**Hand-over after the visit to the arm builder**

The customer builds heavy industrial robot arms. They want a new source for the cycloidal joint reducer that carries the base, shoulder or elbow. They buy by yearly tender, 1,200 units a year, and compare bids on one interface drawing. Any unit must bolt into arms already in the field.

**Duty**
- 3,136 Nm at 15 rpm, 7,840 Nm when starting and stopping; ratio 171.
- Nothing else supports the driven link: 7,050 Nm of tilting moment, 19,600 N of thrust.
- 6,000 hours at rated torque and speed before overhaul.
- Backlash under one minute of arc at the output.
- Any attitude, dusty halls, 0 to 40 °C, no grease drips.

**Fit**
- Arm housing: 284 H7 bore, seat 325 mm across, 16 M12 threads on a 304 mm circle. The customer seals the bore with his own 3.1 mm O-ring, carried on the unit. Some arms take it from the output side, in an equal bore.
- Output face 110 mm in front of the seat, at most 30 mm of depth behind it; in arms that take the unit from the output side, 80 and 60 mm.
- Driven link: 128 mm spigot, at most 5 mm long, with a 1 mm chamfer; 18 M10 screws on a 224 mm circle, in three arcs of six, 13° apart; six M16 on 172 mm, in three pairs 20° apart; one 10 mm dowel at radius 95, in the middle of an arc. The link closes the face.
- Motor on the joint's axis, behind: 26 Nm continuous, 65 Nm peak; 28 mm shaft, 38 mm long, with an 8 mm key and an M8 thread. The arm's motor plate closes the back. Cables pass outside the joint.
- At most 55 kg, lifted by hoist.

**Cost**
Works cost of about €1,400.

**Our side**
We are a transmission maker with turning, milling, grinding, gear cutting, presswork and heat treatment. We buy from iron, steel and aluminium foundries, forges, sheet-metal shops, plastics and rubber moulders, sintering firms, gear grinders and bearing makers.

## Design

## What the joint must carry

The motor turns at 15 × 171 = 2,565 rpm. At an assumed 80% efficiency it must give 3,136 / 171 / 0.8 = 23 Nm, and 57 Nm at starting torque. Rated torque for 6,000 hours sizes the bearings. Starting torque together with the tilting moment sizes the structure.

## Four choices that fix the layout

| Question | Chosen | Alternative, and why it loses |
|---|---|---|
| Ratio 171 | Gears of 12 and 51 teeth, then 40 pins: 1 + 40 × 51 / 12 = 171 | Cycloid stage alone: about 172 pins. Even on the full 284 mm bore they would stand 5.2 mm apart, too close for 10 mm pins |
| Cranks | Three, at radius 63 | Two: each roller set carries 1.5 times as much, and its life falls from 11,000 to about 2,900 h |
| Main bearings | Two angular contact, back to back | Face to face: the load centres are 123 mm apart, not 255, so the moment puts 57 kN on each bearing, not 28 |
| Carrier blank | Steel casting with its posts | Bar, 245 × 94 mm: 35 kg for a piece of about 9 kg, which the cost aim rules out |

## Gears that fit round one pinion

Module 2 gives a centre distance of 2 × (12 + 51) / 2 = 63 mm. The gears are 104 mm over the tips and their axes stand 109 mm apart, so they clear each other by 5 mm. A profile shift of +0.5 keeps the 12-tooth pinion from being undercut; −0.5 on the gears keeps the distance. Both tooth counts divide by three, so one gear design serves all three places, with its marks the same way round.

## Discs, pins and throw

Two opposed discs share the torque, 1,568 Nm each at rated load. With 39 lobes against 40 pins, each orbit moves them back by one pin. The throw is 2.2 mm; above 114.5 / 40 = 2.86 mm the lobe curve would loop. Pins of 9.99 mm turn in 10 mm grooves, shut in endwise by the main bearings' outer rings.

The lobes sit a quarter of a lobe off the crank bores, so the same disc, turned over, serves as the second one. Two holes are shifted by the throw: a setting pin passes both discs only if the rear one is turned over and the cranks are timed.

## Posts through moving windows

The crank forces reach the output at both ends: in the carrier, and in an end plate joined to it by three posts. The disc windows leave 3 mm round the posts, and the orbit uses 2.2 of it. The feet need a large radius, R10. The carrier's inner face is therefore set back 7 mm, and the radius passes the front disc by 0.34 mm.

## Load against capacity

| Place | Needs | Has |
|---|---|---|
| Motor | 23 Nm, 57 starting | 26 Nm, 65 peak |
| Taper bearings, 600 rpm | 8.7 kN (estimate) | 50 kN: (50 / 8.7)^(10/3) million turns = 9,400 h |
| Eccentric roller sets, 600 rpm | 12.6 kN (estimate); 1,568 / (3 × 0.063) = 8.3 kN from torque alone | 76 kN: 11,000 h |
| Main bearings, 15 rpm | 7,050 / 0.255 = 28 kN; about 39 kN equivalent with thrust | 83.9 kN: (83.9 / 39)³ million turns = 11,000 h |
| End plate joint | Half the starting torque, 3,920 Nm, and the rear main bearing's 28 kN: 3,920 / 0.072 + 28,000 = 82,000 N | Six M16 at about 100 kN: 6 × 100,000 × 0.15 = 90,000 N by friction, less what the bearing's axial pull takes off. Not shown to hold: work out the dowels' share, and add bolts or dowels if it falls short |

## Materials and processes for 1,200 units

| Piece | Material | Process | What it asks of the shape |
|---|---|---|---|
| Case | Ductile iron | Sand cast, stress relieved, turned, seats ground | Pin grooves finished last, from the ground seats |
| Carrier, end plate | Cast chromium-molybdenum steel G42CrMo4 | Sand cast, quenched and tempered to at least 300 HB, machined; then ground, bored and reamed as a bolted pair | Through seats, numbered pairs |
| Cycloid disc | 16MnCr5 | Forged, milled, carburised, ground; lobes ground outside | Holes to hold it while the lobes are cut |
| Crankshaft | 16MnCr5 | Forged, turned about three axes, hobbed, carburised, ground | Neck for the hob, waist for the wheel |
| Spur gear | 16MnCr5 | Turned, broached, hobbed, carburised | Through spline |
| Input pinion | 16MnCr5 | Turned, slotted, hobbed, teeth carburised | Run-out behind the teeth |
| Ring pin | 100Cr6 | Cold formed, hardened, ground | Plain cylinder |
| Thrust washer | C45 | Stamped, hardened, ground | Flat ring |
| Preload spacer, shims | Spring steel | Laser cut, ground to a measured gap | Flat rings |

Measured spacers and shims cost less than closer widths on every bearing and casting.

## Bought parts, grease and cables

The main bearings are 200 × 250 × 24 and the taper bearings 32206. The roller sets have no rings and run straight on the eccentrics and in the discs, which leaves room for 9 mm rollers. Circlips, M16 × 40 bolts of class 12.9 and 12 mm dowels are standard. A nitrile lip seal, 245 × 273 × 15, suits halls at 0 to 40 °C, if the unit's own heat allows, and rubs at only 0.19 m/s at 15 rpm. Grease goes in after mounting. The pinion fills the centre and no cable enters the unit.

## Building it and taking it apart

1. Press the front outer ring into the case. Fit the carrier with its front cups, inner ring and dowels, then turn the unit over.
2. Build cranks, roller sets and discs aside, prove them with the setting pin, fit washers, press on cones, and lower the module over the posts.
3. Slide in the pins, then press in the rear outer ring.
4. Fit the end plate with spacer and inner ring. Its bolts apply the main preload, which the spacer's thickness sets.
5. Push in the rear cups, measure each gap, and fit ground shims and circlips.
6. Turn the unit back. Fit the gears on their marks, then the seal. The pinion comes with the motor.

For service, M8 threads pull the gears and push off the end plate. One dowel is set in by 2 mm, so the plate goes back only as it was bored.

## Check against the brief

The model does not have the larger crank bearings that 6,000 hours for the whole unit would take; they would have to be worked out together with new main bearings.

| Target | Verdict |
|---|---|
| Ratio 171 | Met |
| 3,136 and 7,840 Nm | To be tested. Under starting torque with the tilting moment, ordinary cast steel would leave the posts' feet an estimated fatigue margin of 0.9, and a manganese grade at 220 to 260 HB about 1.2; where a break drops the arm, 1.5 is usual. Carrier and end plate are therefore chromium-molybdenum steel of at least 300 HB, which gives about 1.2 × 300 / 240 = 1.5 but is dearer to machine. Before any unit is released, they must be fatigue tested as a pair |
| 7,050 Nm, 19,600 N | To be tested. The end plate's thin bearing lip has an estimated margin of 1.4, which the harder steel raises |
| 6,000 hours | Missed for the unit as a whole: the twelve crank bearings taken as one chain give about 1,100 h at constant rated load. Each bearing alone passes. All twelve would need (6,000 / 1,100)^0.3 = 1.66 times the capacity, too large for the 200 mm main bearing bore; ask the buyer before the bid whether his 6,000 hours hold for each bearing or for the whole unit |
| Backlash under 1 minute | To be tested; estimate 0.73, with ground lobes and sorted pins |
| Motor, 26 and 65 Nm | To be tested; needs 71% efficiency |
| Arm, link and shaft interfaces | Met in diameters and hole patterns: case 284 h7, 16 holes of 13 mm on 304 mm; register 128 H7, 5 mm deep; 18 M10 on 224 mm, six M16 on 172 mm, dowel at radius 95; pinion bore 28 H7, 40 mm deep. Open: the pinion is drawn for a motor shoulder 14 mm behind the seat, or 44 mm behind it in arms that take the unit from the output side; ask the buyer where it stands. Every case has an O-ring groove on each side of the flange, since any unit may go into either kind of arm; with the rear groove alone, arms that take the unit from the output side would go unsealed |
| Output face 110 mm from seat, 30 mm behind; from the output side, 80 and 60 mm | Met: 110 and 15 mm; 80 and 45 mm |
| 55 kg, by hoist | To be weighed: specified at 48 kg with the pinion, from the pieces' volumes. Four M12 threads take bolted lifting lugs |
| Any attitude, dust, no drips, 0 to 40 °C | To be tested. The link's face has no gasket and only 3.5 mm of land at the gear pockets, so it needs sealant. At 80% efficiency, rated load makes about 1.2 kW of heat: work out how hot grease and seal get |
| €1,400 | Not costed; parts and machine hours must be priced before the bid. Served by the castings, the single disc and gear designs, and the measured spacers and shims |

Other trade-offs:
- Tilting stiffness is only about 3,000 Nm per minute of arc by estimate, because posts and end plate flex. Measure it before quoting it.
- Carrier and end plate are replaced only as a pair.
- The splines are not finished after hardening, so gears and cranks are paired by size.

design.py (build123d, millimetres) builds the pieces and their assembly, and ends with product, the parts list, where each made piece names the folder of its shop programs. Its other words: bodies: what moves as one, the first standing still; joins: how the copies of a body hold; joints: a tree, each at 0 in the pose drawn; loops: pins that close a linkage; couples: gears, screws, belts and cables; order: each copy with the way it comes from, and how far; show: about six seconds of the product at work; stands: false if it is held, hung or bolted down; mounted: what a wall, door or bench holds; planet: wheels on a carrier; part_of: the larger machine; yearly: how many are made in a year; spec: the ratings, loads, sizes and flows of such a product; tools: tool points with their payload; tolerances: datums, sizes and fits that matter, by piece.

FILE: design.py
"""RV cycloidal joint reducer: 325 mm flange, 3,136 Nm, ratio 171."""
import math

from build123d import *


RATED_TORQUE = 3136  # N m, at 15 rpm
START_TORQUE = 7840  # N m, starting and stopping
TILTING_MOMENT = 7050  # N m
THRUST = 19600  # N

# Heights are from the back of the end plate.
LENGTH = 125
EDGE = 0.5  # broken edges
LEAD = 1  # lead-in chamfers of seats
GROOVE_CORNER = 0.5  # in the necks of hardened shafts, and at ground shoulders
TURNED_CORNER = 0.8  # the lathe tool's nose, in the steps of case and carrier
DRILL_POINT = 140
PITCH = {8: 1.25, 10: 1.5, 12: 1.75, 16: 2}  # ISO coarse threads

# First stage
CRANKS = 3
CRANK_RADIUS = 63
MODULE = 2
PRESSURE_ANGLE = 20
GEAR_TEETH = 51
PINION_TEETH = 12
SHIFT = 0.5  # plus on the pinion, minus on the gears
BACKLASH = 0.04  # off each tooth's thickness

# Second stage
PINS = 40
LOBES = PINS - 1
PIN_CIRCLE = 229
PIN_GROOVE = 10
PIN_D = PIN_GROOVE - 0.01  # turns in its groove; sorted in groups of 0.002, which set the backlash
GROOVE_BREAK_D, GROOVE_BREAK_INSET = 12, 3  # this circle takes 0.2 off both long edges of a groove
MESH_EDGE = 0.3  # lead-in for the pins, on the lobes and the grooves
ECCENTRICITY = 2.2
THROW_POSITION, RACE_POSITION = 0.007, 0.01  # zones for the axes of the eccentrics, and of their bores in the discs; the three cranks of a unit are sorted to one throw within 0.002
LOBE_SINK, LOBE_SWELL = 0.05, 0.036  # cut for a smaller pin circle and a thinner pin: free at tips and roots, close on the flanks
BAND_LOW, BAND_HIGH = 31, 73  # the pin band, in which the discs run
BAND_MIDDLE = (BAND_LOW + BAND_HIGH) / 2
BAND_WIDTH = BAND_HIGH - BAND_LOW
PIN_LENGTH = BAND_WIDTH - 0.1
DISC_T = BAND_WIDTH / 2 - 0.1
LOBE_PHASE = 360 / LOBES / 4  # a quarter of a lobe, so that one disc turned over serves as the other
PIN_PHASE = 360 / PINS / 4
RATIO = 1 + PINS * GEAR_TEETH / PINION_TEETH

# Main bearings, angular contact 200 x 250 x 24, back to back; separable, the cage keeps the balls on the inner ring
MAIN_BORE, MAIN_OD, MAIN_WIDTH = 200, 250, 24
MAIN_BALL, MAIN_BALLS = 15.875, 38
MAIN_PITCH = (MAIN_BORE + MAIN_OD) / 2
MAIN_SHOULDER = 212
MAIN_SHAFT, MAIN_SEAT = MAIN_BORE + 0.02, MAIN_OD - 0.02  # k5 and M6: light press fits; the preload holds the rings on their shoulders
MAIN_SEAT_LENGTH, MAIN_MOUTH = 16, 268  # the seats open into grease rooms
MAIN_TOP = BAND_HIGH + MAIN_WIDTH
MAIN_BOTTOM = BAND_LOW - MAIN_WIDTH
SHOULDER_ROOT = 2  # radius under the end plate's shoulder
SPACER_T = 1.2  # ground to the preload
SPACER_BORE, SPACER_EDGE = MAIN_BORE + 1.2, (1.6, 0.8)  # the chamfer, across and deep, clears that radius, which centres the spacer

# Lip seal, 245 x 273 x 15, drawn as fitted: free, its rim is larger and its lips smaller
CARRIER_D = 245
SEAL_OD, SEAL_WIDTH = 273, 15
SEAL_FLOOR = 98
SEAL_BAND = (128.5, 132.5)  # radii of the sunk band in its face
SEAL_BAND_DEPTH = 0.5
SEAL_RIB_PAIRS, SEAL_RIB_GAP, SEAL_RIB = 36, 3, 0.9
SEAL_RIB_START = 4

# Case
CASE_D = 284  # h7, locates in the arm
CASE_LAND, CASE_RELIEVED_D, CASE_ROOT = 20, 283.5, 0.5  # on the output side only the land beside the flange is held to h7
CASE_TOP = 117
CASE_BOTTOM = 2
FLANGE_D = 325
FLANGE_TOP = 45
FLANGE_BOTTOM = FLANGE_TOP - 30
FLANGE_CIRCLE, FLANGE_HOLES, FLANGE_HOLE = 304, 16, 13  # for M12 bolts
FLANGE_START, FLANGE_EDGE = -3, 0.3
JACK_HOLES, JACK_THREAD = 4, 12  # lifting and jacking
JACK_START = FLANGE_START - 1.5 * 360 / FLANGE_HOLES
SEAL_LEAD = (1.2, 2.5)  # across, deep
ORING_WIDTH, ORING_DEPTH = 4, 2.4  # grooves for the arm's 3.1 mm O-ring, one on each side of the flange
ORING_LAND = 4  # from groove to flange, longer than the 2.5 x 20 degree lead-in of the arm's bore
ORING_Z = FLANGE_BOTTOM - ORING_LAND - ORING_WIDTH
FRONT_ORING_Z = FLANGE_TOP + ORING_LAND  # for arms that take the unit from the output side

# Carrier
POCKET_D = 110
POCKET_FLOOR = 103
REGISTER_D, REGISTER_DEPTH = 128, 5  # H7, locates the driven link
WELL_D = 120
CENTRE_HOLE = 54  # also in the end plate
SECTORS = [360 / CRANKS * (k + 0.5) for k in range(CRANKS)]  # midway between the cranks
SMALL_CIRCLE, SMALL_STEP, SMALL_COUNT, SMALL_THREAD = 224, 13, 6, 10
SMALL_DEPTH = 18
LARGE_CIRCLE, LARGE_STEP, LARGE_COUNT, LARGE_THREAD = 172, 20, 2, 16
LARGE_DEPTH = 24
LOCATOR_RADIUS, LOCATOR_D = 95, 10  # H7, for the driven link's dowel
LOCATOR_DEPTH = 15
POST_INNER, POST_OUTER, POST_FLANK, POST_CORNER = 42, 86, 43, 14  # radii; the flanks are arcs about the cranks
POST_ROOT = 10  # radius round each post's foot
POST_FOOT = BAND_HIGH + 7  # the inner face is set back to keep that radius out of the discs' way; the main bearing's inner ring guides the front disc

WINDOW_PLAY = ECCENTRICITY + 0.8  # leaves a rim of 18 under the roots, which spreads the load over the pins
DISC_HOLE = 50
TOOLING_CIRCLE, TOOLING_STEP, TOOLING_HOLE = 184, 64, 6.6  # hold a disc while its lobes are cut, then pass grease
FACE_MARK_RADIUS, FACE_MARK_D = 101, 3  # a dimple toward the first crank; the two marked faces look away from each other

BOLT_CIRCLE, BOLT_STEP, BOLT_THREAD, BOLT_LENGTH = 144, 23, 16, 40  # ISO 4762, class 12.9, set at 319 N m with threadlocker
BOLT_HEAD, BOLT_KEY = 24, 14
BOLT_HOLE, BOLT_SEAT = 17.5, 17  # the heads lie in three pockets, shaped like the discs' windows
BOLT_DEPTH = 30
DOWEL_D, DOWEL_LENGTH = 12, 40  # ISO 8734 m6, in holes that are reamed through the bolted pair
DOWEL_RADII = (52, 54, 54)  # one is set in, so that the plate goes back on only as it was bored
DOWEL_SEAT, DOWEL_SLIDE = DOWEL_D - 0.02, DOWEL_D + 0.01  # pressed into the posts; the plate pushes on without play
DOWEL_DEPTH = DOWEL_LENGTH - (BAND_LOW - BOLT_SEAT) + 0.5
PUSH_OFF_RADIUS, PUSH_OFF_THREAD = 80, 8  # jacking screws push the plate off its dowels
GREASE_CIRCLE, GREASE_STEP = 168, 60  # tooling holes, which then pass grease
CAGE_RELIEF = 2  # chamfer at the crank seats' inner mouths: the orbiting roller cages clear it, and run on their hard washers only

# Crank bearings, taper roller 32206, 50 kN
TAPER_BORE, TAPER_OD, TAPER_T, TAPER_CONE, TAPER_CUP = 30, 62, 21.25, 20, 17
JOURNAL_D, FRONT_SEAT = TAPER_BORE + 0.015, TAPER_OD - 0.02  # m5 and M6: press fits
REAR_SEAT = TAPER_OD  # JS6: the rear cup slides while its shim is gauged, and the preload then swells it tight
SEAT_POSITION = 0.018  # zone for the axes of the line-bored seats
TAPER_ROLLER, TAPER_ROLLERS = 7.5, 16
TAPER_ANGLE, TAPER_LEAN, TAPER_APEX, TAPER_REACH = 13.856, 11.927, -98.243, 111.295
WASHER_D, WASHER_BORE, WASHER_T = 58, TAPER_BORE + 2 * GROOVE_CORNER + 0.1, 2.2
SHIM_BORE, SHIM_OD, SHIM_T = 50, TAPER_OD - 0.2, 1  # ground within 0.005 to the gauged gap of its crank, plus 0.04 for 2.5 kN of preload
CUP_BACK = BAND_WIDTH / 2 + WASHER_T + TAPER_T  # from the middle of the band
BORE_CLIP_T, BORE_CLIP_GROOVE, BORE_CLIP_SLOT = 2, 65, 2.15  # DIN 472, 62 x 2
FRONT_CLIP_Z = BAND_MIDDLE + CUP_BACK
REAR_SHIM_Z = BAND_MIDDLE - CUP_BACK - SHIM_T
REAR_CLIP_Z = REAR_SHIM_Z - BORE_CLIP_T
FRONT_GROOVE_Z, REAR_GROOVE_Z = FRONT_CLIP_Z + BORE_CLIP_T - BORE_CLIP_SLOT, REAR_CLIP_Z  # the preload holds each clip on its groove's outer wall

# Eccentric bearings, caged rollers 46 x 64, 76 kN, which a bearing maker supplies to the reducer's sizes
ECCENTRIC_D = 46
ROLLER_D, ROLLER_LENGTH, ROLLERS = 9, 18, 16
DISC_BORE = ECCENTRIC_D + 2 * ROLLER_D
CAGE_WIDTH = BAND_WIDTH / 2 - 0.2

# Spur gears
GEAR_TOP, GEAR_WIDTH = 118, 12
GEAR_BOTTOM = GEAR_TOP - GEAR_WIDTH
GEAR_D = MODULE * (GEAR_TEETH + 2 - 2 * SHIFT)
GEAR_EDGE = 0.3
RECESS_D, RECESS_DEPTH, RECESS_CORNER = 43, 5, 0.8
PULLER_SPAN, PULLER_THREAD = 58, 8
MARK_FROM, MARK_TO, MARK_WIDTH, MARK_DEPTH = 29, 39, 1, 0.2  # timing mark, in line with the front eccentric

# Crankshafts; heights from the middle of the band
SPLINE_TEETH, SPLINE_MODULE, SPLINE_SHIFT = 19, 1.5, 0.5
SPLINE_ANGLE = 25
SPLINE_D = 29.7
SPLINE_THINNING = 0.02
SPLINE_PLAY = 0.01  # a flank; gears and cranks are paired by size group
SPLINE_BORE, SPLINE_MAJOR = 27, 30.1  # in the gear
CRANK_TOP = 119 - BAND_MIDDLE
SPLINE_START = 50.5
JOURNAL_END = 43
NECK_D = 25  # the hob runs out here
WAIST_D, WAIST_WIDTH = 40, 2  # the wheel runs out here, between the eccentrics
SHAFT_CLIP_T, SHAFT_CLIP_GROOVE, SHAFT_CLIP_SLOT = 1.5, 28.6, 1.6  # DIN 471, 30 x 1.5
SHAFT_CLIP_TURN = 97
CLIP_GROOVES = (GEAR_BOTTOM - SHAFT_CLIP_SLOT - BAND_MIDDLE, GEAR_TOP - RECESS_DEPTH - BAND_MIDDLE)
CENTRE_D, CENTRE_ANGLE = 6, 60  # lathe centres
DOT_RADIUS, DOT_D = 9.5, 1  # timing dot

# Input pinion, supplied loose and carried by the motor's shaft, drawn in its working place
PINION_D = MODULE * (PINION_TEETH + 2 + 2 * SHIFT)
PINION_BOTTOM = 1
PINION_FACE = 15
HUB_D, HUB_TOP = 44, 45
RUN_OUT_D, RUN_OUT_LENGTH = 19.8, 16  # under the roots, for the hob
MOTOR_SHAFT, MOTOR_DEPTH = 28, 40  # H7; the motor's own shaft seal closes the grease room behind it
KEY_WIDTH, KEY_REACH = 8, 17.3  # DIN 6885
KEY_RELIEF_D, KEY_RELIEF_WIDTH = 36, 4
DRAW_BOLT_HOLE, DRAW_BOLT_SINK, DRAW_BOLT_DEPTH = 9, 13.5, 4  # for the motor's low-head M8, DIN 7984, which ends 1 under the register's floor

UP = (Align.CENTER, Align.CENTER, Align.MIN)
OVER = Rot(180, 0, 0)


def polar(radius, angle):
    return radius * math.cos(math.radians(angle)), radius * math.sin(math.radians(angle))


def in_sectors(circle, count=1, step=0):
    """Places on a circle, in a centred group midway between each two cranks."""
    return [polar(circle / 2, middle + (k - (count - 1) / 2) * step) for middle in SECTORS for k in range(count)]


CRANK_PLACES = [polar(CRANK_RADIUS, 360 / CRANKS * k) for k in range(CRANKS)]
PIN_ANGLES = [PIN_PHASE + 360 / PINS * k for k in range(PINS)]
PIN_PLACES = [polar(PIN_CIRCLE / 2, angle) for angle in PIN_ANGLES]
FLANGE_PLACES = [polar(FLANGE_CIRCLE / 2, FLANGE_START + 360 / FLANGE_HOLES * k) for k in range(FLANGE_HOLES)]
JACK_PLACES = [polar(FLANGE_CIRCLE / 2, JACK_START + 360 / JACK_HOLES * k) for k in range(JACK_HOLES)]
SMALL_PLACES = in_sectors(SMALL_CIRCLE, SMALL_COUNT, SMALL_STEP)
LARGE_PLACES = in_sectors(LARGE_CIRCLE, LARGE_COUNT, LARGE_STEP)
LOCATOR_PLACE = polar(LOCATOR_RADIUS, SECTORS[0])
BOLT_PLACES = in_sectors(BOLT_CIRCLE, 2, BOLT_STEP)
DOWEL_PLACES = [polar(radius, middle) for radius, middle in zip(DOWEL_RADII, SECTORS)]
PUSH_OFF_PLACES = in_sectors(2 * PUSH_OFF_RADIUS)
GREASE_PLACES = in_sectors(GREASE_CIRCLE, 2, GREASE_STEP)
# The two holes beside the first crank are shifted by the throw: a setting pin passes both discs only if the rear one is turned over and the cranks are timed.
TOOLING_PLACES = [(x + way * ECCENTRICITY, y) for (x, y), way in zip(in_sectors(TOOLING_CIRCLE, 2, TOOLING_STEP), (-1, 0, 0, 0, 0, 1))]
GROOVE_BREAK_PLACES = [polar(PIN_CIRCLE / 2 - GROOVE_BREAK_INSET, angle) for angle in PIN_ANGLES]
FACE_MARK_PLACE = (FACE_MARK_RADIUS, 0)
DOT_PLACE = (DOT_RADIUS, 0)
PULLER_PLACES = [(0, PULLER_SPAN / 2), (0, -PULLER_SPAN / 2)]


class Radius(float):
    """The size of a rounded corner, where a plain number is a chamfer."""


def section(*corners):
    """Half of a turned shape, from (diameter, height) or (diameter, height, chamfer or Radius) corners."""
    with BuildSketch(Plane.XZ) as half:
        Polygon(*[(d / 2, z) for d, z, *_ in corners], align=None)
        for d, z, *size in corners:
            if size:
                blend = fillet if isinstance(size[0], Radius) else chamfer
                blend(half.vertices().sort_by_distance((d / 2, z))[0], *size)
    return half.sketch


def point_length(d, angle=DRILL_POINT):
    return d / 2 / math.tan(math.radians(angle / 2))


def tap_drill(thread):
    return round(thread - PITCH[thread] + 0.01, 1)


def drill_depth(thread, depth):
    return depth + 3 * PITCH[thread]


def blind_hole(d, depth, core, core_depth):
    """A countersunk hole, tapped or reamed to depth, that ends in its drill's point; it runs down from z = 0."""
    with BuildPart() as hole:
        revolve(section((0, 0), (d + 2 * EDGE, 0), (d, -EDGE), (d, -depth), (core, -depth), (core, -core_depth), (0, -core_depth - point_length(core))), Axis.Z)
    return hole.part


def tapped_hole(thread, depth):
    return blind_hole(thread, depth, tap_drill(thread), drill_depth(thread, depth))


def reamed_hole(d, depth):
    return blind_hole(d, depth, round(d - 0.2, 1), depth + 1)


def through_hole(d, length, lead=EDGE):
    """A hole up from z = 0, with both mouths chamfered."""
    with BuildPart() as hole:
        revolve(section((0, 0), (d + 2 * lead, 0), (d, lead), (d, length - lead), (d + 2 * lead, length), (0, length)), Axis.Z)
    return hole.part


def tooth_gap(teeth, module, pressure, shift, thinning, inner, outer):
    """The space between two involute teeth, about +x, from the diameter inner to outer."""
    alpha = math.radians(pressure)
    base = module * teeth * math.cos(alpha)
    at_pitch = (math.pi / 2 - 2 * shift * math.tan(alpha) + thinning / module) / teeth

    def flank(d):
        roll = math.acos(min(base / d, 1))
        return polar(d / 2, math.degrees(at_pitch + math.tan(roll) - roll - math.tan(alpha) + alpha))

    start = max(inner, base)
    with BuildSketch() as gap:
        with BuildLine():
            Spline(*[flank(start + (outer - start) * k / 5) for k in range(6)])
            if inner < base:
                Line(flank(inner), flank(base))
            mirror(about=Plane.XZ)
            for d in (inner, outer):
                x, y = flank(d)
                ThreePointArc((x, y), (d / 2, 0), (x, -y))
        make_face()
    return gap.sketch


def hobbed_gaps(teeth, module, pressure, shift, thinning):
    """All the gaps that a hob cuts, 2.25 modules deep."""
    root = module * (teeth - 2.5 + 2 * shift)
    gap = tooth_gap(teeth, module, pressure, shift, thinning, root, root + 4.8 * module)
    with BuildSketch() as gaps:
        with PolarLocations(0, teeth):
            add(gap)
    return gaps.sketch


def splined_bore():
    """The gear's bore: a circle, with the crank's teeth and their play cut into it."""
    gap = tooth_gap(SPLINE_TEETH, SPLINE_MODULE, SPLINE_ANGLE, SPLINE_SHIFT, SPLINE_THINNING - 2 * SPLINE_PLAY, SPLINE_BORE, SPLINE_MAJOR + 0.2)
    with BuildSketch() as bore:
        Circle(SPLINE_MAJOR / 2)
        with PolarLocations(0, SPLINE_TEETH):
            add(gap, mode=Mode.SUBTRACT)
    return bore.sketch


def posts(grow=0):
    """The three posts that join carrier and end plate; grown, the discs' windows for them."""
    with BuildSketch() as plan:
        Circle(POST_OUTER + grow)
        Circle(POST_INNER - grow, mode=Mode.SUBTRACT)
        with Locations(*CRANK_PLACES):
            Circle(POST_FLANK - grow, mode=Mode.SUBTRACT)
        fillet(plan.vertices(), POST_CORNER + grow)
    return plan.sketch


def lobe_point(angle):
    """The disc's edge where a pin touches it: a shortened epicycloid, less the pin's radius. Angle 0 is a root."""
    pin = Vector(polar(PIN_CIRCLE / 2 - LOBE_SINK, LOBE_PHASE + angle))
    throw = Vector(polar(ECCENTRICITY, LOBE_PHASE + PINS * angle))
    return pin - throw - (pin - throw * PINS).normalized() * (PIN_GROOVE / 2 - LOBE_SWELL)


def make_case():
    front, rear = BAND_HIGH + MAIN_SEAT_LENGTH, BAND_LOW - MAIN_SEAT_LENGTH
    land = FLANGE_TOP + CASE_LAND
    root, corner = Radius(CASE_ROOT), Radius(TURNED_CORNER)
    with BuildPart() as case:
        revolve(section(
            (MAIN_MOUTH, CASE_BOTTOM, EDGE), (CASE_D, CASE_BOTTOM, LEAD),
            (CASE_D, ORING_Z), (CASE_D - 2 * ORING_DEPTH, ORING_Z), (CASE_D - 2 * ORING_DEPTH, ORING_Z + ORING_WIDTH), (CASE_D, ORING_Z + ORING_WIDTH),
            (CASE_D, FLANGE_BOTTOM, root), (FLANGE_D, FLANGE_BOTTOM, EDGE), (FLANGE_D, FLANGE_TOP, EDGE), (CASE_D, FLANGE_TOP, root),
            (CASE_D, FRONT_ORING_Z), (CASE_D - 2 * ORING_DEPTH, FRONT_ORING_Z), (CASE_D - 2 * ORING_DEPTH, FRONT_ORING_Z + ORING_WIDTH), (CASE_D, FRONT_ORING_Z + ORING_WIDTH),
            (CASE_D, land), (CASE_RELIEVED_D, land + LEAD), (CASE_RELIEVED_D, CASE_TOP, EDGE),
            (SEAL_OD + 2 * SEAL_LEAD[0], CASE_TOP), (SEAL_OD, CASE_TOP - SEAL_LEAD[1]), (SEAL_OD, SEAL_FLOOR, corner),
            (MAIN_MOUTH, SEAL_FLOOR), (MAIN_MOUTH, front, corner), (MAIN_SEAT, front, LEAD), (MAIN_SEAT, BAND_HIGH), (PIN_CIRCLE, BAND_HIGH),
            (PIN_CIRCLE, BAND_LOW), (MAIN_SEAT, BAND_LOW), (MAIN_SEAT, rear, LEAD), (MAIN_MOUTH, rear, corner)), Axis.Z)
        with BuildSketch(Plane.XY.offset(BAND_LOW)):  # pin grooves
            with Locations(*PIN_PLACES):
                Circle(PIN_GROOVE / 2)
            with Locations(*GROOVE_BREAK_PLACES):
                Circle(GROOVE_BREAK_D / 2)
        extrude(amount=BAND_WIDTH, mode=Mode.SUBTRACT)
        with Locations(*[(x, y, BAND_LOW) for x, y in PIN_PLACES]):  # their lead-ins
            Cone(PIN_GROOVE / 2 + MESH_EDGE, 0, PIN_GROOVE / 2 + MESH_EDGE, align=UP, mode=Mode.SUBTRACT)
        hole = through_hole(FLANGE_HOLE, FLANGE_TOP - FLANGE_BOTTOM, FLANGE_EDGE)
        with Locations(*[(x, y, FLANGE_BOTTOM) for x, y in FLANGE_PLACES]):
            add(hole, mode=Mode.SUBTRACT)
        with Locations(*[(x, y, FLANGE_TOP) for x, y in JACK_PLACES]):
            CounterSinkHole(JACK_THREAD / 2, JACK_THREAD / 2 + FLANGE_EDGE, FLANGE_TOP - FLANGE_BOTTOM, 90)
    return case.part


def make_carrier():
    corner = Radius(TURNED_CORNER)
    with BuildPart() as carrier:
        revolve(section(
            (CENTRE_HOLE, POST_FOOT), (MAIN_SHAFT, POST_FOOT, LEAD), (MAIN_SHAFT, MAIN_TOP), (MAIN_SHOULDER, MAIN_TOP), (MAIN_SHOULDER, SEAL_FLOOR, corner),
            (CARRIER_D, SEAL_FLOOR, EDGE), (CARRIER_D, LENGTH, EDGE), (REGISTER_D, LENGTH, EDGE), (REGISTER_D, LENGTH - REGISTER_DEPTH, corner),
            (WELL_D, LENGTH - REGISTER_DEPTH), (WELL_D, POCKET_FLOOR, corner), (CENTRE_HOLE, POCKET_FLOOR)), Axis.Z)
        extrude(posts().moved(Pos(0, 0, BAND_LOW)), amount=POST_FOOT - BAND_LOW)
        fillet(carrier.edges(Select.LAST).group_by(Axis.Z)[-1], POST_ROOT)
        with BuildPart(mode=Mode.PRIVATE) as pocket:
            revolve(section((0, POCKET_FLOOR), (POCKET_D, POCKET_FLOOR), (POCKET_D, LENGTH - EDGE), (POCKET_D + 2 * EDGE, LENGTH), (0, LENGTH)), Axis.Z)
        with Locations(*CRANK_PLACES):  # gear pockets
            add(pocket.part, mode=Mode.SUBTRACT)
        seat = through_hole(FRONT_SEAT, POCKET_FLOOR - POST_FOOT)
        with Locations(*[(x, y, POST_FOOT) for x, y in CRANK_PLACES]):  # crank bearing seats
            add(seat, mode=Mode.SUBTRACT)
        with Locations(*[(x, y, FRONT_GROOVE_Z) for x, y in CRANK_PLACES]):  # circlip grooves
            Cylinder(BORE_CLIP_GROOVE / 2, BORE_CLIP_SLOT, align=UP, mode=Mode.SUBTRACT)
        for hole, places in ((tapped_hole(SMALL_THREAD, SMALL_DEPTH), SMALL_PLACES), (tapped_hole(LARGE_THREAD, LARGE_DEPTH), LARGE_PLACES), (reamed_hole(LOCATOR_D, LOCATOR_DEPTH), [LOCATOR_PLACE])):
            with Locations(*[(x, y, LENGTH) for x, y in places]):
                add(hole, mode=Mode.SUBTRACT)
        for hole, places in ((tapped_hole(BOLT_THREAD, BOLT_DEPTH), BOLT_PLACES), (reamed_hole(DOWEL_SEAT, DOWEL_DEPTH), DOWEL_PLACES)):  # in the posts
            with Locations(*[Pos(x, y, BAND_LOW) * OVER for x, y in places]):
                add(hole, mode=Mode.SUBTRACT)
    return carrier.part


def make_end_plate():
    shoulder = MAIN_BOTTOM - SPACER_T
    with BuildPart() as plate:
        revolve(section(
            (CENTRE_HOLE, 0, EDGE), (MAIN_SHOULDER, 0, EDGE), (MAIN_SHOULDER, shoulder), (MAIN_SHAFT, shoulder, Radius(SHOULDER_ROOT)),
            (MAIN_SHAFT, BAND_LOW, LEAD), (CENTRE_HOLE, BAND_LOW, EDGE)), Axis.Z)
        extrude(posts(WINDOW_PLAY), amount=BOLT_SEAT, dir=(0, 0, 1), mode=Mode.SUBTRACT)  # pockets for the bolts' heads
        seat = through_hole(REAR_SEAT, BAND_LOW)
        with Locations(*CRANK_PLACES):  # crank bearing seats
            add(seat, mode=Mode.SUBTRACT)
        with Locations(*[(x, y, BAND_LOW - CAGE_RELIEF) for x, y in CRANK_PLACES]):  # reliefs for the roller cages
            Cone(REAR_SEAT / 2, REAR_SEAT / 2 + CAGE_RELIEF, CAGE_RELIEF, align=UP, mode=Mode.SUBTRACT)
        with Locations(*[(x, y, REAR_GROOVE_Z) for x, y in CRANK_PLACES]):  # circlip grooves
            Cylinder(BORE_CLIP_GROOVE / 2, BORE_CLIP_SLOT, align=UP, mode=Mode.SUBTRACT)
        for d, places in ((BOLT_HOLE, BOLT_PLACES), (DOWEL_SLIDE, DOWEL_PLACES)):
            with Locations(*[(x, y, BAND_LOW) for x, y in places]):
                CounterSinkHole(d / 2, d / 2 + EDGE, BAND_LOW, 90)
        for d, places in ((PUSH_OFF_THREAD, PUSH_OFF_PLACES), (TOOLING_HOLE, GREASE_PLACES)):
            with Locations(*[(x, y, BAND_LOW) for x, y in places]):
                Hole(d / 2)
    return plate.part


def make_cycloid_disc():
    steps = 36
    with BuildPart() as disc:
        with BuildSketch():
            with BuildLine():
                for lobe in range(LOBES):
                    Spline(*[lobe_point(360 / LOBES * (lobe + 0.5 + k / steps)) for k in range(steps + 1)])
            make_face()
        extrude(amount=DISC_T / 2, both=True)
        chamfer(disc.edges().filter_by(Plane.XY), MESH_EDGE)
        with BuildSketch():
            add(posts(WINDOW_PLAY))
            Circle(DISC_HOLE / 2)
            with Locations(*TOOLING_PLACES):
                Circle(TOOLING_HOLE / 2)
        extrude(amount=DISC_T / 2, both=True, mode=Mode.SUBTRACT)
        race = through_hole(DISC_BORE, DISC_T)
        with Locations(*[(x, y, -DISC_T / 2) for x, y in CRANK_PLACES]):
            add(race, mode=Mode.SUBTRACT)
        with Locations((*FACE_MARK_PLACE, DISC_T / 2 - FACE_MARK_D / 2)):
            Cone(0, FACE_MARK_D / 2, FACE_MARK_D / 2, align=UP, mode=Mode.SUBTRACT)
    return disc.part


def make_crankshaft():
    cheek, waist, corner = BAND_WIDTH / 2, WAIST_WIDTH / 2, Radius(GROOVE_CORNER)
    centre = point_length(CENTRE_D, CENTRE_ANGLE)
    with BuildPart() as crank:
        revolve(section(
            (0, centre - JOURNAL_END), (CENTRE_D, -JOURNAL_END), (JOURNAL_D, -JOURNAL_END, LEAD), (JOURNAL_D, JOURNAL_END, LEAD),
            (NECK_D, JOURNAL_END, corner), (NECK_D, SPLINE_START, corner), (SPLINE_D, SPLINE_START), (SPLINE_D, CRANK_TOP, GEAR_EDGE),
            (CENTRE_D, CRANK_TOP), (0, CRANK_TOP - centre)), Axis.Z)
        with BuildPart(mode=Mode.PRIVATE) as eccentric:
            revolve(section((0, 0), (ECCENTRIC_D, 0), (ECCENTRIC_D, cheek, EDGE), (0, cheek)), Axis.Z)
        with Locations(Pos(ECCENTRICITY, 0), Pos(-ECCENTRICITY, 0) * OVER):
            add(eccentric.part)
        shoulders = [edge for edge in crank.edges().filter_by(GeomType.CIRCLE) if math.isclose(abs(edge @ 0), math.hypot(JOURNAL_D / 2, cheek))]
        fillet(shoulders, GROOVE_CORNER)
        revolve(section((WAIST_D, -waist, corner), (DISC_BORE, -waist), (DISC_BORE, waist), (WAIST_D, waist, corner)), Axis.Z, mode=Mode.SUBTRACT)
        for z in CLIP_GROOVES:
            revolve(section((SHAFT_CLIP_GROOVE, z), (TAPER_BORE, z), (TAPER_BORE, z + SHAFT_CLIP_SLOT), (SHAFT_CLIP_GROOVE, z + SHAFT_CLIP_SLOT)), Axis.Z, mode=Mode.SUBTRACT)
        gaps = hobbed_gaps(SPLINE_TEETH, SPLINE_MODULE, SPLINE_ANGLE, SPLINE_SHIFT, SPLINE_THINNING)
        extrude(gaps.moved(Pos(0, 0, SPLINE_START)), amount=CRANK_TOP - SPLINE_START, dir=(0, 0, 1), mode=Mode.SUBTRACT)
        with Locations((*DOT_PLACE, CRANK_TOP - DOT_D / 2)):
            Cone(0, DOT_D / 2, DOT_D / 2, align=UP, mode=Mode.SUBTRACT)
    return crank.part


def make_spur_gear():
    floor = GEAR_WIDTH - RECESS_DEPTH
    with BuildPart() as gear:
        revolve(section((0, 0), (GEAR_D, 0, GEAR_EDGE), (GEAR_D, GEAR_WIDTH, GEAR_EDGE), (RECESS_D, GEAR_WIDTH, GEAR_EDGE), (RECESS_D, floor, Radius(RECESS_CORNER)), (0, floor)), Axis.Z)
        extrude(hobbed_gaps(GEAR_TEETH, MODULE, PRESSURE_ANGLE, -SHIFT, BACKLASH), amount=GEAR_WIDTH, dir=(0, 0, 1), mode=Mode.SUBTRACT)
        extrude(splined_bore(), amount=floor, dir=(0, 0, 1), mode=Mode.SUBTRACT)
        Cone(SPLINE_BORE / 2 + LEAD, SPLINE_BORE / 2 - LEAD, 2 * LEAD, align=UP, mode=Mode.SUBTRACT)  # lead-in of the spline
        with Locations(*[(x, y, GEAR_WIDTH) for x, y in PULLER_PLACES]):
            Hole(PULLER_THREAD / 2)
        with BuildSketch(Plane.XY.offset(GEAR_WIDTH)):
            with Locations(((MARK_FROM + MARK_TO) / 2, 0)):
                SlotCenterToCenter(MARK_TO - MARK_FROM, MARK_WIDTH)
        extrude(amount=-MARK_DEPTH, mode=Mode.SUBTRACT)
    return gear.part


def make_input_pinion():
    top = GEAR_TOP - PINION_BOTTOM
    teeth = top - PINION_FACE
    neck = teeth - RUN_OUT_LENGTH
    seat = top - DRAW_BOLT_DEPTH
    relief = MOTOR_DEPTH - KEY_RELIEF_WIDTH
    with BuildPart() as pinion:
        revolve(section(
            (MOTOR_SHAFT, 0, LEAD), (HUB_D, 0, LEAD), (HUB_D, HUB_TOP), (PINION_D, HUB_TOP + (HUB_D - PINION_D) / 2), (PINION_D, neck),
            (RUN_OUT_D, neck, Radius(GROOVE_CORNER)), (RUN_OUT_D, teeth, Radius(GROOVE_CORNER)), (PINION_D, teeth), (PINION_D, top, LEAD),
            (DRAW_BOLT_SINK, top, GEAR_EDGE), (DRAW_BOLT_SINK, seat, Radius(GROOVE_CORNER)), (DRAW_BOLT_HOLE, seat),
            (DRAW_BOLT_HOLE, MOTOR_DEPTH), (KEY_RELIEF_D, MOTOR_DEPTH), (KEY_RELIEF_D, relief), (MOTOR_SHAFT, relief)), Axis.Z)
        Box(KEY_REACH, KEY_WIDTH, relief, align=(Align.MIN, Align.CENTER, Align.MIN), mode=Mode.SUBTRACT)
        gaps = hobbed_gaps(PINION_TEETH, MODULE, PRESSURE_ANGLE, SHIFT, BACKLASH)
        extrude(gaps.moved(Pos(0, 0, teeth)), amount=PINION_FACE, dir=(0, 0, 1), mode=Mode.SUBTRACT)
    return pinion.part


def make_ring_pin():
    with BuildPart() as pin:
        Cylinder(PIN_D / 2, PIN_LENGTH)
        chamfer(pin.edges().filter_by(GeomType.CIRCLE), EDGE)
    return pin.part


def flat_ring(bore, outer, thickness):
    with BuildPart() as ring:
        with BuildSketch():
            Circle(outer / 2)
            Circle(bore / 2, mode=Mode.SUBTRACT)
        extrude(amount=thickness)
    return ring.part


def make_thrust_washer():
    return flat_ring(WASHER_BORE, WASHER_D, WASHER_T)


def make_preload_spacer():
    across, deep = SPACER_EDGE
    with BuildPart() as spacer:
        revolve(section((SPACER_BORE, deep), (SPACER_BORE + 2 * across, 0), (MAIN_SHOULDER, 0), (MAIN_SHOULDER, SPACER_T), (SPACER_BORE, SPACER_T)), Axis.Z)
    return spacer.part


def make_shim():
    return flat_ring(SHIM_BORE, SHIM_OD, SHIM_T)


# Bought parts


def main_ring(corners):
    with BuildPart() as ring:
        revolve(section(*corners), Axis.Z)
        with Locations((0, 0, MAIN_WIDTH / 2)):
            Torus(MAIN_PITCH / 2, MAIN_BALL / 2 + 0.03, mode=Mode.SUBTRACT)
    return ring.part


def make_main_outer_ring():
    """Its thick face lies on z = 0."""
    land, lip = MAIN_PITCH + 5, MAIN_PITCH + MAIN_BALL + 0.2
    return main_ring([(land, 0), (MAIN_OD, 0, LEAD), (MAIN_OD, MAIN_WIDTH, EDGE), (lip, MAIN_WIDTH), (lip, MAIN_WIDTH / 2), (land, MAIN_WIDTH / 2)])


def make_main_inner_ring():
    land, lip = MAIN_PITCH - 5, MAIN_PITCH - MAIN_BALL + 0.6
    return main_ring([(MAIN_BORE, 0, EDGE), (lip, 0), (lip, MAIN_WIDTH / 2), (land, MAIN_WIDTH / 2), (land, MAIN_WIDTH), (MAIN_BORE, MAIN_WIDTH, LEAD)])


def make_main_balls():
    with BuildPart() as balls:
        add(flat_ring(MAIN_PITCH - 3, MAIN_PITCH + 3, 20).moved(Pos(0, 0, MAIN_WIDTH / 2 - 10)))  # the cage
        with Locations((0, 0, MAIN_WIDTH / 2)):
            with PolarLocations(MAIN_PITCH / 2, MAIN_BALLS):
                Sphere(MAIN_BALL / 2, rotation=(0, 90, 0))
    return balls.part


def make_taper_cup():
    """Its back lies on z = 0."""
    slope = math.tan(math.radians(TAPER_ANGLE))
    with BuildPart() as cup:
        Cylinder(TAPER_OD / 2, TAPER_CUP, align=UP)
        fillet(cup.edges().filter_by(GeomType.CIRCLE).sort_by(Axis.Z)[0], 1)
        Cone(0.04 - TAPER_APEX * slope, 0.04 + (TAPER_CUP - TAPER_APEX) * slope, TAPER_CUP, align=UP, mode=Mode.SUBTRACT)
    return cup.part


def make_taper_cone():
    """Inner ring, rollers and cage; its back lies at z = TAPER_T."""
    half = math.radians(TAPER_ANGLE - TAPER_LEAN)
    slope = math.tan(math.radians(TAPER_LEAN) - half)
    long = 0.68 * TAPER_CONE
    low, high = TAPER_T - 0.87 * TAPER_CONE, TAPER_T - 0.19 * TAPER_CONE
    d_low, d_high = (2 * (z - TAPER_APEX) * slope + 0.1 for z in (low, high))
    small_rib, large_rib = d_low + 0.24 * TAPER_ROLLER, d_high + 0.7 * TAPER_ROLLER
    cage = (TAPER_BORE + TAPER_OD) / 4 + 0.2 * TAPER_ROLLER
    flare = 0.41 * TAPER_CONE * math.tan(math.radians(TAPER_LEAN))
    sheet = 0.12 * TAPER_ROLLER
    with BuildPart() as cone:
        with Locations((0, 0, (low + high) / 2)):
            Cone(cage - flare, cage + flare, 0.82 * TAPER_CONE)
            Cone(cage - flare - sheet, cage + flare - sheet, 0.82 * TAPER_CONE, mode=Mode.SUBTRACT)
        with Locations(*[Rot(0, 0, 360 * k / TAPER_ROLLERS) * Pos(0, 0, TAPER_APEX) * Rot(0, TAPER_LEAN, 0) * Pos(0, 0, TAPER_REACH) for k in range(TAPER_ROLLERS)]):
            Cone((TAPER_REACH - long / 2) * math.tan(half), (TAPER_REACH + long / 2) * math.tan(half), long)
        revolve(section(
            (TAPER_BORE, TAPER_T - TAPER_CONE), (small_rib, TAPER_T - TAPER_CONE), (small_rib, low), (d_low, low),
            (d_high, high), (large_rib, high), (large_rib, TAPER_T), (TAPER_BORE, TAPER_T, LEAD)), Axis.Z)
    return cone.part


def make_roller_set():
    pitch = ECCENTRIC_D + ROLLER_D
    end, inside = CAGE_WIDTH / 2, ROLLER_LENGTH / 2 + 0.2
    with BuildPart() as rollers:
        revolve(section(
            (pitch - 6, -end), (pitch + 5, -end), (pitch + 5, end), (pitch - 6, end),
            (pitch - 6, inside), (pitch + 3, inside), (pitch + 3, -inside), (pitch - 6, -inside)), Axis.Z)  # the cage
        with PolarLocations(pitch / 2, ROLLERS):
            Cylinder(ROLLER_D / 2 - 0.01, ROLLER_LENGTH)  # graded to run without play, and drawn just clear
    return rollers.part


def make_lip_seal():
    """Its open side lies on z = 0; main lip with garter spring, and dust lip."""
    top = SEAL_WIDTH
    with BuildPart() as seal:
        revolve(section(
            (SEAL_OD - 5, 0), (SEAL_OD, 0, LEAD), (SEAL_OD, top, 0.8), (CARRIER_D + 5, top), (CARRIER_D, top - 0.5), (CARRIER_D, top - 1.2),
            (CARRIER_D + 4, top - 3.5), (CARRIER_D + 4, top - 6), (CARRIER_D, 4.2), (CARRIER_D, 3.8), (CARRIER_D + 4, 1.5), (CARRIER_D + 8, 1.5),
            (CARRIER_D + 8, top - 3.5), (SEAL_OD - 5, top - 3.5)), Axis.Z)
        with Locations((0, 0, 4.5)):
            Torus(CARRIER_D / 2 + 4.4, 1.4)
        with BuildSketch(Plane.XY.offset(top)):  # sunk band, crossed by pairs of ribs
            Circle(SEAL_BAND[1])
            Circle(SEAL_BAND[0], mode=Mode.SUBTRACT)
            with PolarLocations(sum(SEAL_BAND) / 2, SEAL_RIB_PAIRS, SEAL_RIB_START):
                with GridLocations(0, SEAL_RIB_GAP, 1, 2):
                    Rectangle(SEAL_BAND[1] - SEAL_BAND[0] + 1, SEAL_RIB, mode=Mode.SUBTRACT)
        extrude(amount=-SEAL_BAND_DEPTH, mode=Mode.SUBTRACT)
    return seal.part


def make_shaft_circlip():
    """As it sits in its groove, with the gap toward -y."""
    inner, lug, back, gap, wide, eye = SHAFT_CLIP_GROOVE / 2, 5, 3.5, 5.6, 7, 2
    across = gap / 2 + wide / 2
    with BuildPart() as clip:
        with BuildSketch() as flat:
            with Locations((0, 0.2 * back)):
                Circle(inner + 0.8 * back)
            with Locations((-across, -0.6 * inner), (across, -0.6 * inner)):
                Rectangle(wide, inner + lug, align=(Align.CENTER, Align.MAX))
            Circle(inner + lug, mode=Mode.INTERSECT)
            Circle(inner, mode=Mode.SUBTRACT)
            Rectangle(gap, inner + 2 * lug, align=(Align.CENTER, Align.MAX), mode=Mode.SUBTRACT)
            fillet(flat.vertices(), 0.15 * back)
            with Locations(*[(side * across, -math.sqrt((inner + lug / 2) ** 2 - across**2)) for side in (-1, 1)]):
                Circle(eye / 2, mode=Mode.SUBTRACT)
        extrude(amount=SHAFT_CLIP_T)
    return clip.part


def make_bore_circlip():
    """As it sits in its groove, with the gap toward -y."""
    outer, lug, back, gap, eye = BORE_CLIP_GROOVE / 2, 7.3, 5.5, 8.1, 2.5
    reach, across = outer - lug + eye, gap / 2 + eye
    turn = math.asin(across / reach)
    with BuildPart() as clip:
        with BuildSketch() as flat:
            Circle(outer + back)
            with Locations((0, -0.2 * back)):
                Circle(outer - 0.8 * back, mode=Mode.SUBTRACT)
            with Locations(Rot(0, 0, math.degrees(turn)) * Pos(-gap / 4, -outer)):
                Rectangle(2 * eye + gap / 2, 2 * lug)
            mirror(about=Plane.YZ)
            Circle(outer, mode=Mode.INTERSECT)
            Rectangle(gap, 2 * outer, align=(Align.CENTER, Align.MAX), mode=Mode.SUBTRACT)
            fillet(flat.vertices(), 0.2 * back)
            with Locations(*[(side * across, -reach * math.cos(turn)) for side in (-1, 1)]):
                Circle(eye / 2, mode=Mode.SUBTRACT)
        extrude(amount=BORE_CLIP_T)
    return clip.part


def make_bolt():
    with BuildPart() as bolt:
        revolve(section((0, -BOLT_LENGTH), (BOLT_THREAD, -BOLT_LENGTH, 0.6), (BOLT_THREAD, 0), (BOLT_HEAD, 0), (BOLT_HEAD, BOLT_THREAD, 1.5), (0, BOLT_THREAD)), Axis.Z)
        with BuildSketch(Plane.XY.offset(BOLT_THREAD)):
            RegularPolygon(BOLT_KEY / 2, 6, major_radius=False)
        extrude(amount=-0.55 * BOLT_THREAD, mode=Mode.SUBTRACT)
    return bolt.part


def make_dowel():
    """The end that goes in first lies on z = 0."""
    d = DOWEL_D + 0.012  # m6
    with BuildPart() as dowel:
        revolve(section((0, 0), (DOWEL_D - 1.3, 0), (d, 2.5), (d, DOWEL_LENGTH, LEAD), (0, DOWEL_LENGTH)), Axis.Z)
    return dowel.part

if __name__ == "__main__":
    disc, crank, gear, pin, washer = make_cycloid_disc(), make_crankshaft(), make_spur_gear(), make_ring_pin(), make_thrust_washer()
    outer_ring, inner_ring, balls = make_main_outer_ring(), make_main_inner_ring(), make_main_balls()
    cup, cone, roller_set, shim = make_taper_cup(), make_taper_cone(), make_roller_set(), make_shim()
    shaft_clip, bore_clip, bolt, dowel = make_shaft_circlip(), make_bore_circlip(), make_bolt(), make_dowel()

    cranks = [Pos(x, y) for x, y in CRANK_PLACES]
    sides = [Pos(0, 0, BAND_MIDDLE), Pos(0, 0, BAND_MIDDLE) * OVER]  # front, then rear
    throws = [Pos(ECCENTRICITY, 0, BAND_MIDDLE + BAND_WIDTH / 4), Pos(-ECCENTRICITY, 0, BAND_MIDDLE - BAND_WIDTH / 4) * OVER]
    mains = [side * Pos(0, 0, BAND_WIDTH / 2) for side in sides]
    tapers = [at * side * Pos(0, 0, CUP_BACK) * OVER for side in sides for at in cranks]

    assembly = Compound(children=[
        Location() * make_case(),  # Case-1
        Location() * make_carrier(),  # Carrier-1
        Location() * make_end_plate(),  # End plate-1
        *[throw * disc for throw in throws],  # Cycloid disc
        *[at * sides[0] * crank for at in cranks],  # Crankshaft
        *[at * Pos(0, 0, GEAR_BOTTOM) * gear for at in cranks],  # Spur gear
        Pos(0, 0, PINION_BOTTOM) * make_input_pinion(),  # Input pinion-1
        *[Pos(x, y, BAND_MIDDLE) * pin for x, y in PIN_PLACES],  # Ring pin
        *[at * side * Pos(0, 0, BAND_WIDTH / 2) * washer for side in sides for at in cranks],  # Thrust washer
        Pos(0, 0, MAIN_BOTTOM - SPACER_T) * make_preload_spacer(),  # Preload spacer-1
        *[place * outer_ring for place in mains],  # Main bearing outer ring
        *[place * inner_ring for place in mains],  # Main bearing inner ring
        *[place * balls for place in mains],  # Main bearing balls
        *[place * cup for place in tapers],  # Taper bearing cup
        *[place * cone for place in tapers],  # Taper bearing cone
        *[at * throw * roller_set for throw in throws for at in cranks],  # Roller set
        *[at * Pos(0, 0, REAR_SHIM_Z) * shim for at in cranks],  # Shim
        *[at * Pos(0, 0, z) * bore_clip for z in (FRONT_CLIP_Z, REAR_CLIP_Z) for at in cranks],  # Bore circlip
        *[at * Pos(0, 0, z) * Rot(0, 0, SHAFT_CLIP_TURN) * shaft_clip for z in (GEAR_TOP - RECESS_DEPTH, GEAR_BOTTOM - SHAFT_CLIP_T) for at in cranks],  # Shaft circlip
        *[Pos(x, y, BOLT_SEAT) * OVER * bolt for x, y in BOLT_PLACES],  # Carrier bolt
        *[Pos(x, y, BOLT_SEAT + DOWEL_LENGTH) * OVER * dowel for x, y in DOWEL_PLACES],  # Dowel
        Pos(0, 0, SEAL_FLOOR) * make_lip_seal(),  # Lip seal-1
    ])


def copies(name, numbers):
    return [f"{name}-{n}" for n in numbers]


def hinge(name, on, moves, x=0, y=0, z=BAND_MIDDLE, **more):
    return {"name": name, "type": "hinge", "on": on, "moves": moves, "at": [x, y, z], "axis": [0, 0, 1], **more}


def put(names, way, travel):
    return {"put": names, "from": [0, 0, way], "travel": travel}


def seats(places, z, d, size, **more):
    return [{"at": [x, y, z], "d": d, "size": size, **more} for x, y in places]


def ring_with_balls(n):
    return [f"Main bearing {part}-{n}" for part in ("inner ring", "balls")]


EACH = range(1, CRANKS + 1)  # copies of which there is one to each crank
FRONT, REAR = EACH, range(CRANKS + 1, 2 * CRANKS + 1)  # copies on the output side, and on the motor side
BOTH = [*FRONT, *REAR]
GEAR_STEEL = "case-hardening steel 16MnCr5"
CARRIER_STEEL = "cast steel G42CrMo4, 300 HB"  # quenched and tempered to at least this, for the posts' feet
MAIN_BEARING = {"bought": "angular contact ball bearing 200 x 250 x 24, separable, 40 degrees, 83.9 kN", "material": "bearing steel 100Cr6", "finish": "ground steel"}
TAPER_BEARING = {"bought": "taper roller bearing 32206, 30 x 62 x 21.25", "material": "bearing steel 100Cr6", "finish": "ground steel"}

product = {
    "name": "RV cycloidal joint reducer, 325 mm, ratio 171",
    "yearly": 1200,
    "part_of": "industrial robot arm",
    "stands": False,
    "mounted": ["Case-1"],
    "pieces": {
        "Case": {"folder": "case", "material": "ductile iron", "finish": "machined steel"},  # bright machined iron, oiled
        "Carrier": {"folder": "carrier", "material": CARRIER_STEEL, "finish": "ground steel"},
        "End plate": {"folder": "end_plate", "material": CARRIER_STEEL, "finish": "machined steel"},
        "Cycloid disc": {"folder": "cycloid_disc", "material": GEAR_STEEL, "finish": "ground steel"},
        "Crankshaft": {"folder": "crankshaft", "material": GEAR_STEEL, "finish": "ground steel"},
        "Spur gear": {"folder": "spur_gear", "material": GEAR_STEEL, "finish": "ground steel"},
        "Input pinion": {"folder": "input_pinion", "material": GEAR_STEEL, "finish": "blackened steel"},
        "Ring pin": {"folder": "ring_pin", "material": "bearing steel 100Cr6", "finish": "ground steel"},
        "Thrust washer": {"folder": "thrust_washer", "material": "steel C45", "finish": "ground steel"},
        "Preload spacer": {"folder": "preload_spacer", "material": "spring steel", "finish": "ground steel"},
        "Shim": {"folder": "shim", "material": "spring steel", "finish": "ground steel"},
        "Main bearing outer ring": {**MAIN_BEARING, "grams": 860},
        "Main bearing inner ring": {**MAIN_BEARING, "grams": 740},
        "Main bearing balls": {**MAIN_BEARING, "grams": 650},
        "Taper bearing cup": {**TAPER_BEARING, "grams": 92},
        "Taper bearing cone": {**TAPER_BEARING, "grams": 188},
        "Roller set": {"bought": "caged roller bearing without rings, 46 x 64 x 20.8", "material": "bearing steel 100Cr6", "finish": "bright steel", "grams": 170},
        "Bore circlip": {"bought": "bore circlip DIN 472 62 x 2, groove 65 x 2.15", "material": "spring steel", "finish": "blackened spring steel", "grams": 12},
        "Shaft circlip": {"bought": "shaft circlip DIN 471 30 x 1.5, groove 28.6 x 1.6", "material": "spring steel", "finish": "blackened spring steel", "grams": 3.2},
        "Carrier bolt": {"bought": f"ISO4762 M{BOLT_THREAD}x{BOLT_LENGTH}", "finish": "blackened steel"},
        "Dowel": {"bought": "hardened dowel pin 12 m6 x 40, steel, ISO 8734", "material": "hardened steel, 60 HRC", "finish": "ground steel", "grams": 35.5},
        "Lip seal": {"bought": "rotary shaft seal 245 x 273 x 15, type AS, nbr", "material": "rubber NBR", "finish": "black rubber", "grams": 260},
    },
    "bodies": {
        "case": ["Case-1"],
        "carrier": [
            "Carrier-1", "End plate-1", "Preload spacer-1", *copies("Main bearing inner ring", (1, 2)), *copies("Main bearing balls", (1, 2)),
            *copies("Taper bearing cup", BOTH), *copies("Bore circlip", BOTH), *copies("Shim", EACH), *copies("Carrier bolt", BOTH), *copies("Dowel", EACH)],
        "pinion": ["Input pinion-1"],
        **{f"crank {n}": [f"Crankshaft-{n}", f"Spur gear-{n}", *[copy for name in ("Taper bearing cone", "Thrust washer", "Roller set", "Shaft circlip") for copy in copies(name, (n, n + CRANKS))]] for n in EACH},
        "front disc": ["Cycloid disc-1"],
        "rear disc": ["Cycloid disc-2"],
    },
    "joins": [
        ["Lip seal-1", "Case-1", "press"],
        *[[ring, "Case-1", "press"] for ring in copies("Main bearing outer ring", (1, 2))],
        ["Main bearing inner ring-1", "Carrier-1", "press"],
        ["Main bearing inner ring-2", "End plate-1", "press"],
        *[[dowel, "Carrier-1", "press"] for dowel in copies("Dowel", EACH)],
        *[[f"Taper bearing cone-{n}", f"Crankshaft-{(n - 1) % CRANKS + 1}", "press"] for n in BOTH],
        *[[cup, "Carrier-1", "press"] for cup in copies("Taper bearing cup", FRONT)],
        # the circlips are sprung into their grooves with pliers
        *[[f"Bore circlip-{n}", "Carrier-1" if n in FRONT else "End plate-1", "snap"] for n in BOTH],
        *[[f"Shaft circlip-{n}", f"Crankshaft-{(n - 1) % CRANKS + 1}", "snap"] for n in BOTH],
    ],
    "joints": [
        hinge("output", "case", "carrier"),
        hinge("input", "case", "pinion", z=GEAR_BOTTOM, hosted=True),
        *[hinge(f"crank {n}", "carrier", f"crank {n}", x, y) for n, (x, y) in zip(EACH, CRANK_PLACES)],
        hinge("front disc", "crank 1", "front disc", CRANK_RADIUS + ECCENTRICITY, z=BAND_MIDDLE + BAND_WIDTH / 4),
        hinge("rear disc", "crank 1", "rear disc", CRANK_RADIUS - ECCENTRICITY, z=BAND_MIDDLE - BAND_WIDTH / 4),
    ],
    "loops": [
        {"between": [disc, f"crank {n}"], "at": [x + way * ECCENTRICITY, y, BAND_MIDDLE + way * BAND_WIDTH / 4], "axis": [0, 0, 1]}
        for disc, way in (("front disc", 1), ("rear disc", -1)) for n, (x, y) in zip(EACH[1:], CRANK_PLACES[1:])
    ],
    "couples": [
        *[{"follows": f"crank {n}", "drive": "input", "ratio": -PINS / RATIO, "between": [f"Spur gear-{n}", "Input pinion-1"], "planet": True} for n in EACH],
        {"follows": "output", "drive": "crank 1", "ratio": -1 / PINS, "between": ["Ring pin-1", "Cycloid disc-1"], "planet": True},
    ],
    "tools": [{"on": "Carrier-1", "at": [0, 0, LENGTH], "payload_kg": round(THRUST / 9.8)}],
    "order": [  # each bearing ring is pressed home alone, by its own face
        {"put": ["Case-1"]},
        put(["Main bearing outer ring-1"], 1, 50),
        {"group": "output half", "steps": [
            {"put": ["Carrier-1"]},
            put(copies("Bore circlip", FRONT), 1, 40),
            *[put([cup], -1, 70) for cup in copies("Taper bearing cup", FRONT)],
            put(ring_with_balls(1), -1, 75),
            put(copies("Dowel", EACH), -1, 30)]},
        put(["@output half"], 1, 110),  # then the unit is turned onto its output face
        {"group": "crank module", "steps": [
            {"put": copies("Crankshaft", EACH)},
            put(copies("Roller set", FRONT), 1, 75),
            put(copies("Roller set", REAR), -1, 50),
            put(["Cycloid disc-1"], 1, 75),
            put(["Cycloid disc-2"], -1, 50),  # turned over, and proved by the setting pin before the cones go on
            put(copies("Thrust washer", FRONT), 1, 55),
            put(copies("Thrust washer", REAR), -1, 30),
            *[put([cone], 1, 50) for cone in copies("Taper bearing cone", FRONT)],
            *[put([cone], -1, 25) for cone in copies("Taper bearing cone", REAR)]]},
        put(["@crank module"], -1, 125),
        put(copies("Ring pin", range(1, PINS + 1)), -1, 75),  # greased; each slides in between its groove and the discs, which keep it there
        put(["Main bearing outer ring-2"], -1, 35),
        {"group": "motor half", "steps": [
            {"put": ["End plate-1"]},
            put(["Preload spacer-1"], 1, 35),  # its chamfer toward the shoulder
            put(ring_with_balls(2), 1, 30)]},
        put(["@motor half"], -1, 35),
        put(copies("Carrier bolt", BOTH), -1, 65),
        put(copies("Taper bearing cup", REAR), -1, 30),  # each is seated under a gauge load while its crank turns, and its gap is measured
        put(copies("Shim", EACH), -1, 15),
        put(copies("Bore circlip", REAR), -1, 15),  # while a ram holds shim and cup at the preload; then the unit is turned back
        put(copies("Shaft circlip", REAR), 1, 30),
        put(copies("Spur gear", EACH), 1, 30),
        put(copies("Shaft circlip", FRONT), 1, 20),
        put(["Lip seal-1"], 1, 35),  # greased, over a fitting sleeve
        put(["Input pinion-1"], -1, 125),
    ],
    "tolerances": {
        "Case": {"features": [seat for z in (BAND_HIGH + MAIN_SEAT_LENGTH / 2, BAND_LOW - MAIN_SEAT_LENGTH / 2) for seat in seats([(0, 0)], z, MAIN_SEAT, "JS6")]},
        "Carrier": {"features": seats(CRANK_PLACES, FRONT_CLIP_Z - TAPER_CUP / 2, FRONT_SEAT, "H6", position=SEAT_POSITION)},
        "End plate": {"features": seats(CRANK_PLACES, REAR_SHIM_Z + TAPER_CUP / 2, REAR_SEAT, "JS6", position=SEAT_POSITION)},
        "Cycloid disc": {"features": seats(CRANK_PLACES, 0, DISC_BORE, "JS5", position=RACE_POSITION)},
        "Crankshaft": {"features": [seat for way in (1, -1) for seat in seats([(way * ECCENTRICITY, 0)], way * BAND_WIDTH / 4, ECCENTRIC_D, "js5", position=THROW_POSITION)]},
        "together": [["Carrier", "End plate"]],  # the dowel holes are reamed through the bolted pair in one clamping; both halves bear its number and are never exchanged
    },
    "show": [
        {"move": {"input": 720}, "seconds": 2, "steady": True},
        {"move": {"input": 90 * RATIO}, "seconds": 4},
    ],
    "spec": {
        "size": [FLANGE_D, FLANGE_D, LENGTH],
        "grams": 48000,
        "loads": [
            {"joint": "output", "newton_metres": RATED_TORQUE},
            {"joint": "output", "newton_metres": START_TORQUE},
            {"on": "Carrier-1", "newtons": THRUST, "way": [0, 0, -1], "at": [0, 0, LENGTH]},
            {"on": "Carrier-1", "newtons": TILTING_MOMENT, "way": [1, 0, 0], "at": [0, 0, BAND_MIDDLE + 1000]}],  # the tilting moment, as a force on a 1 m arm
        "mates": [["Case-1", f"PCD {FLANGE_CIRCLE}"], ["Carrier-1", f"PCD {SMALL_CIRCLE}"], ["Carrier-1", f"PCD {LARGE_CIRCLE}"]],
    },
}
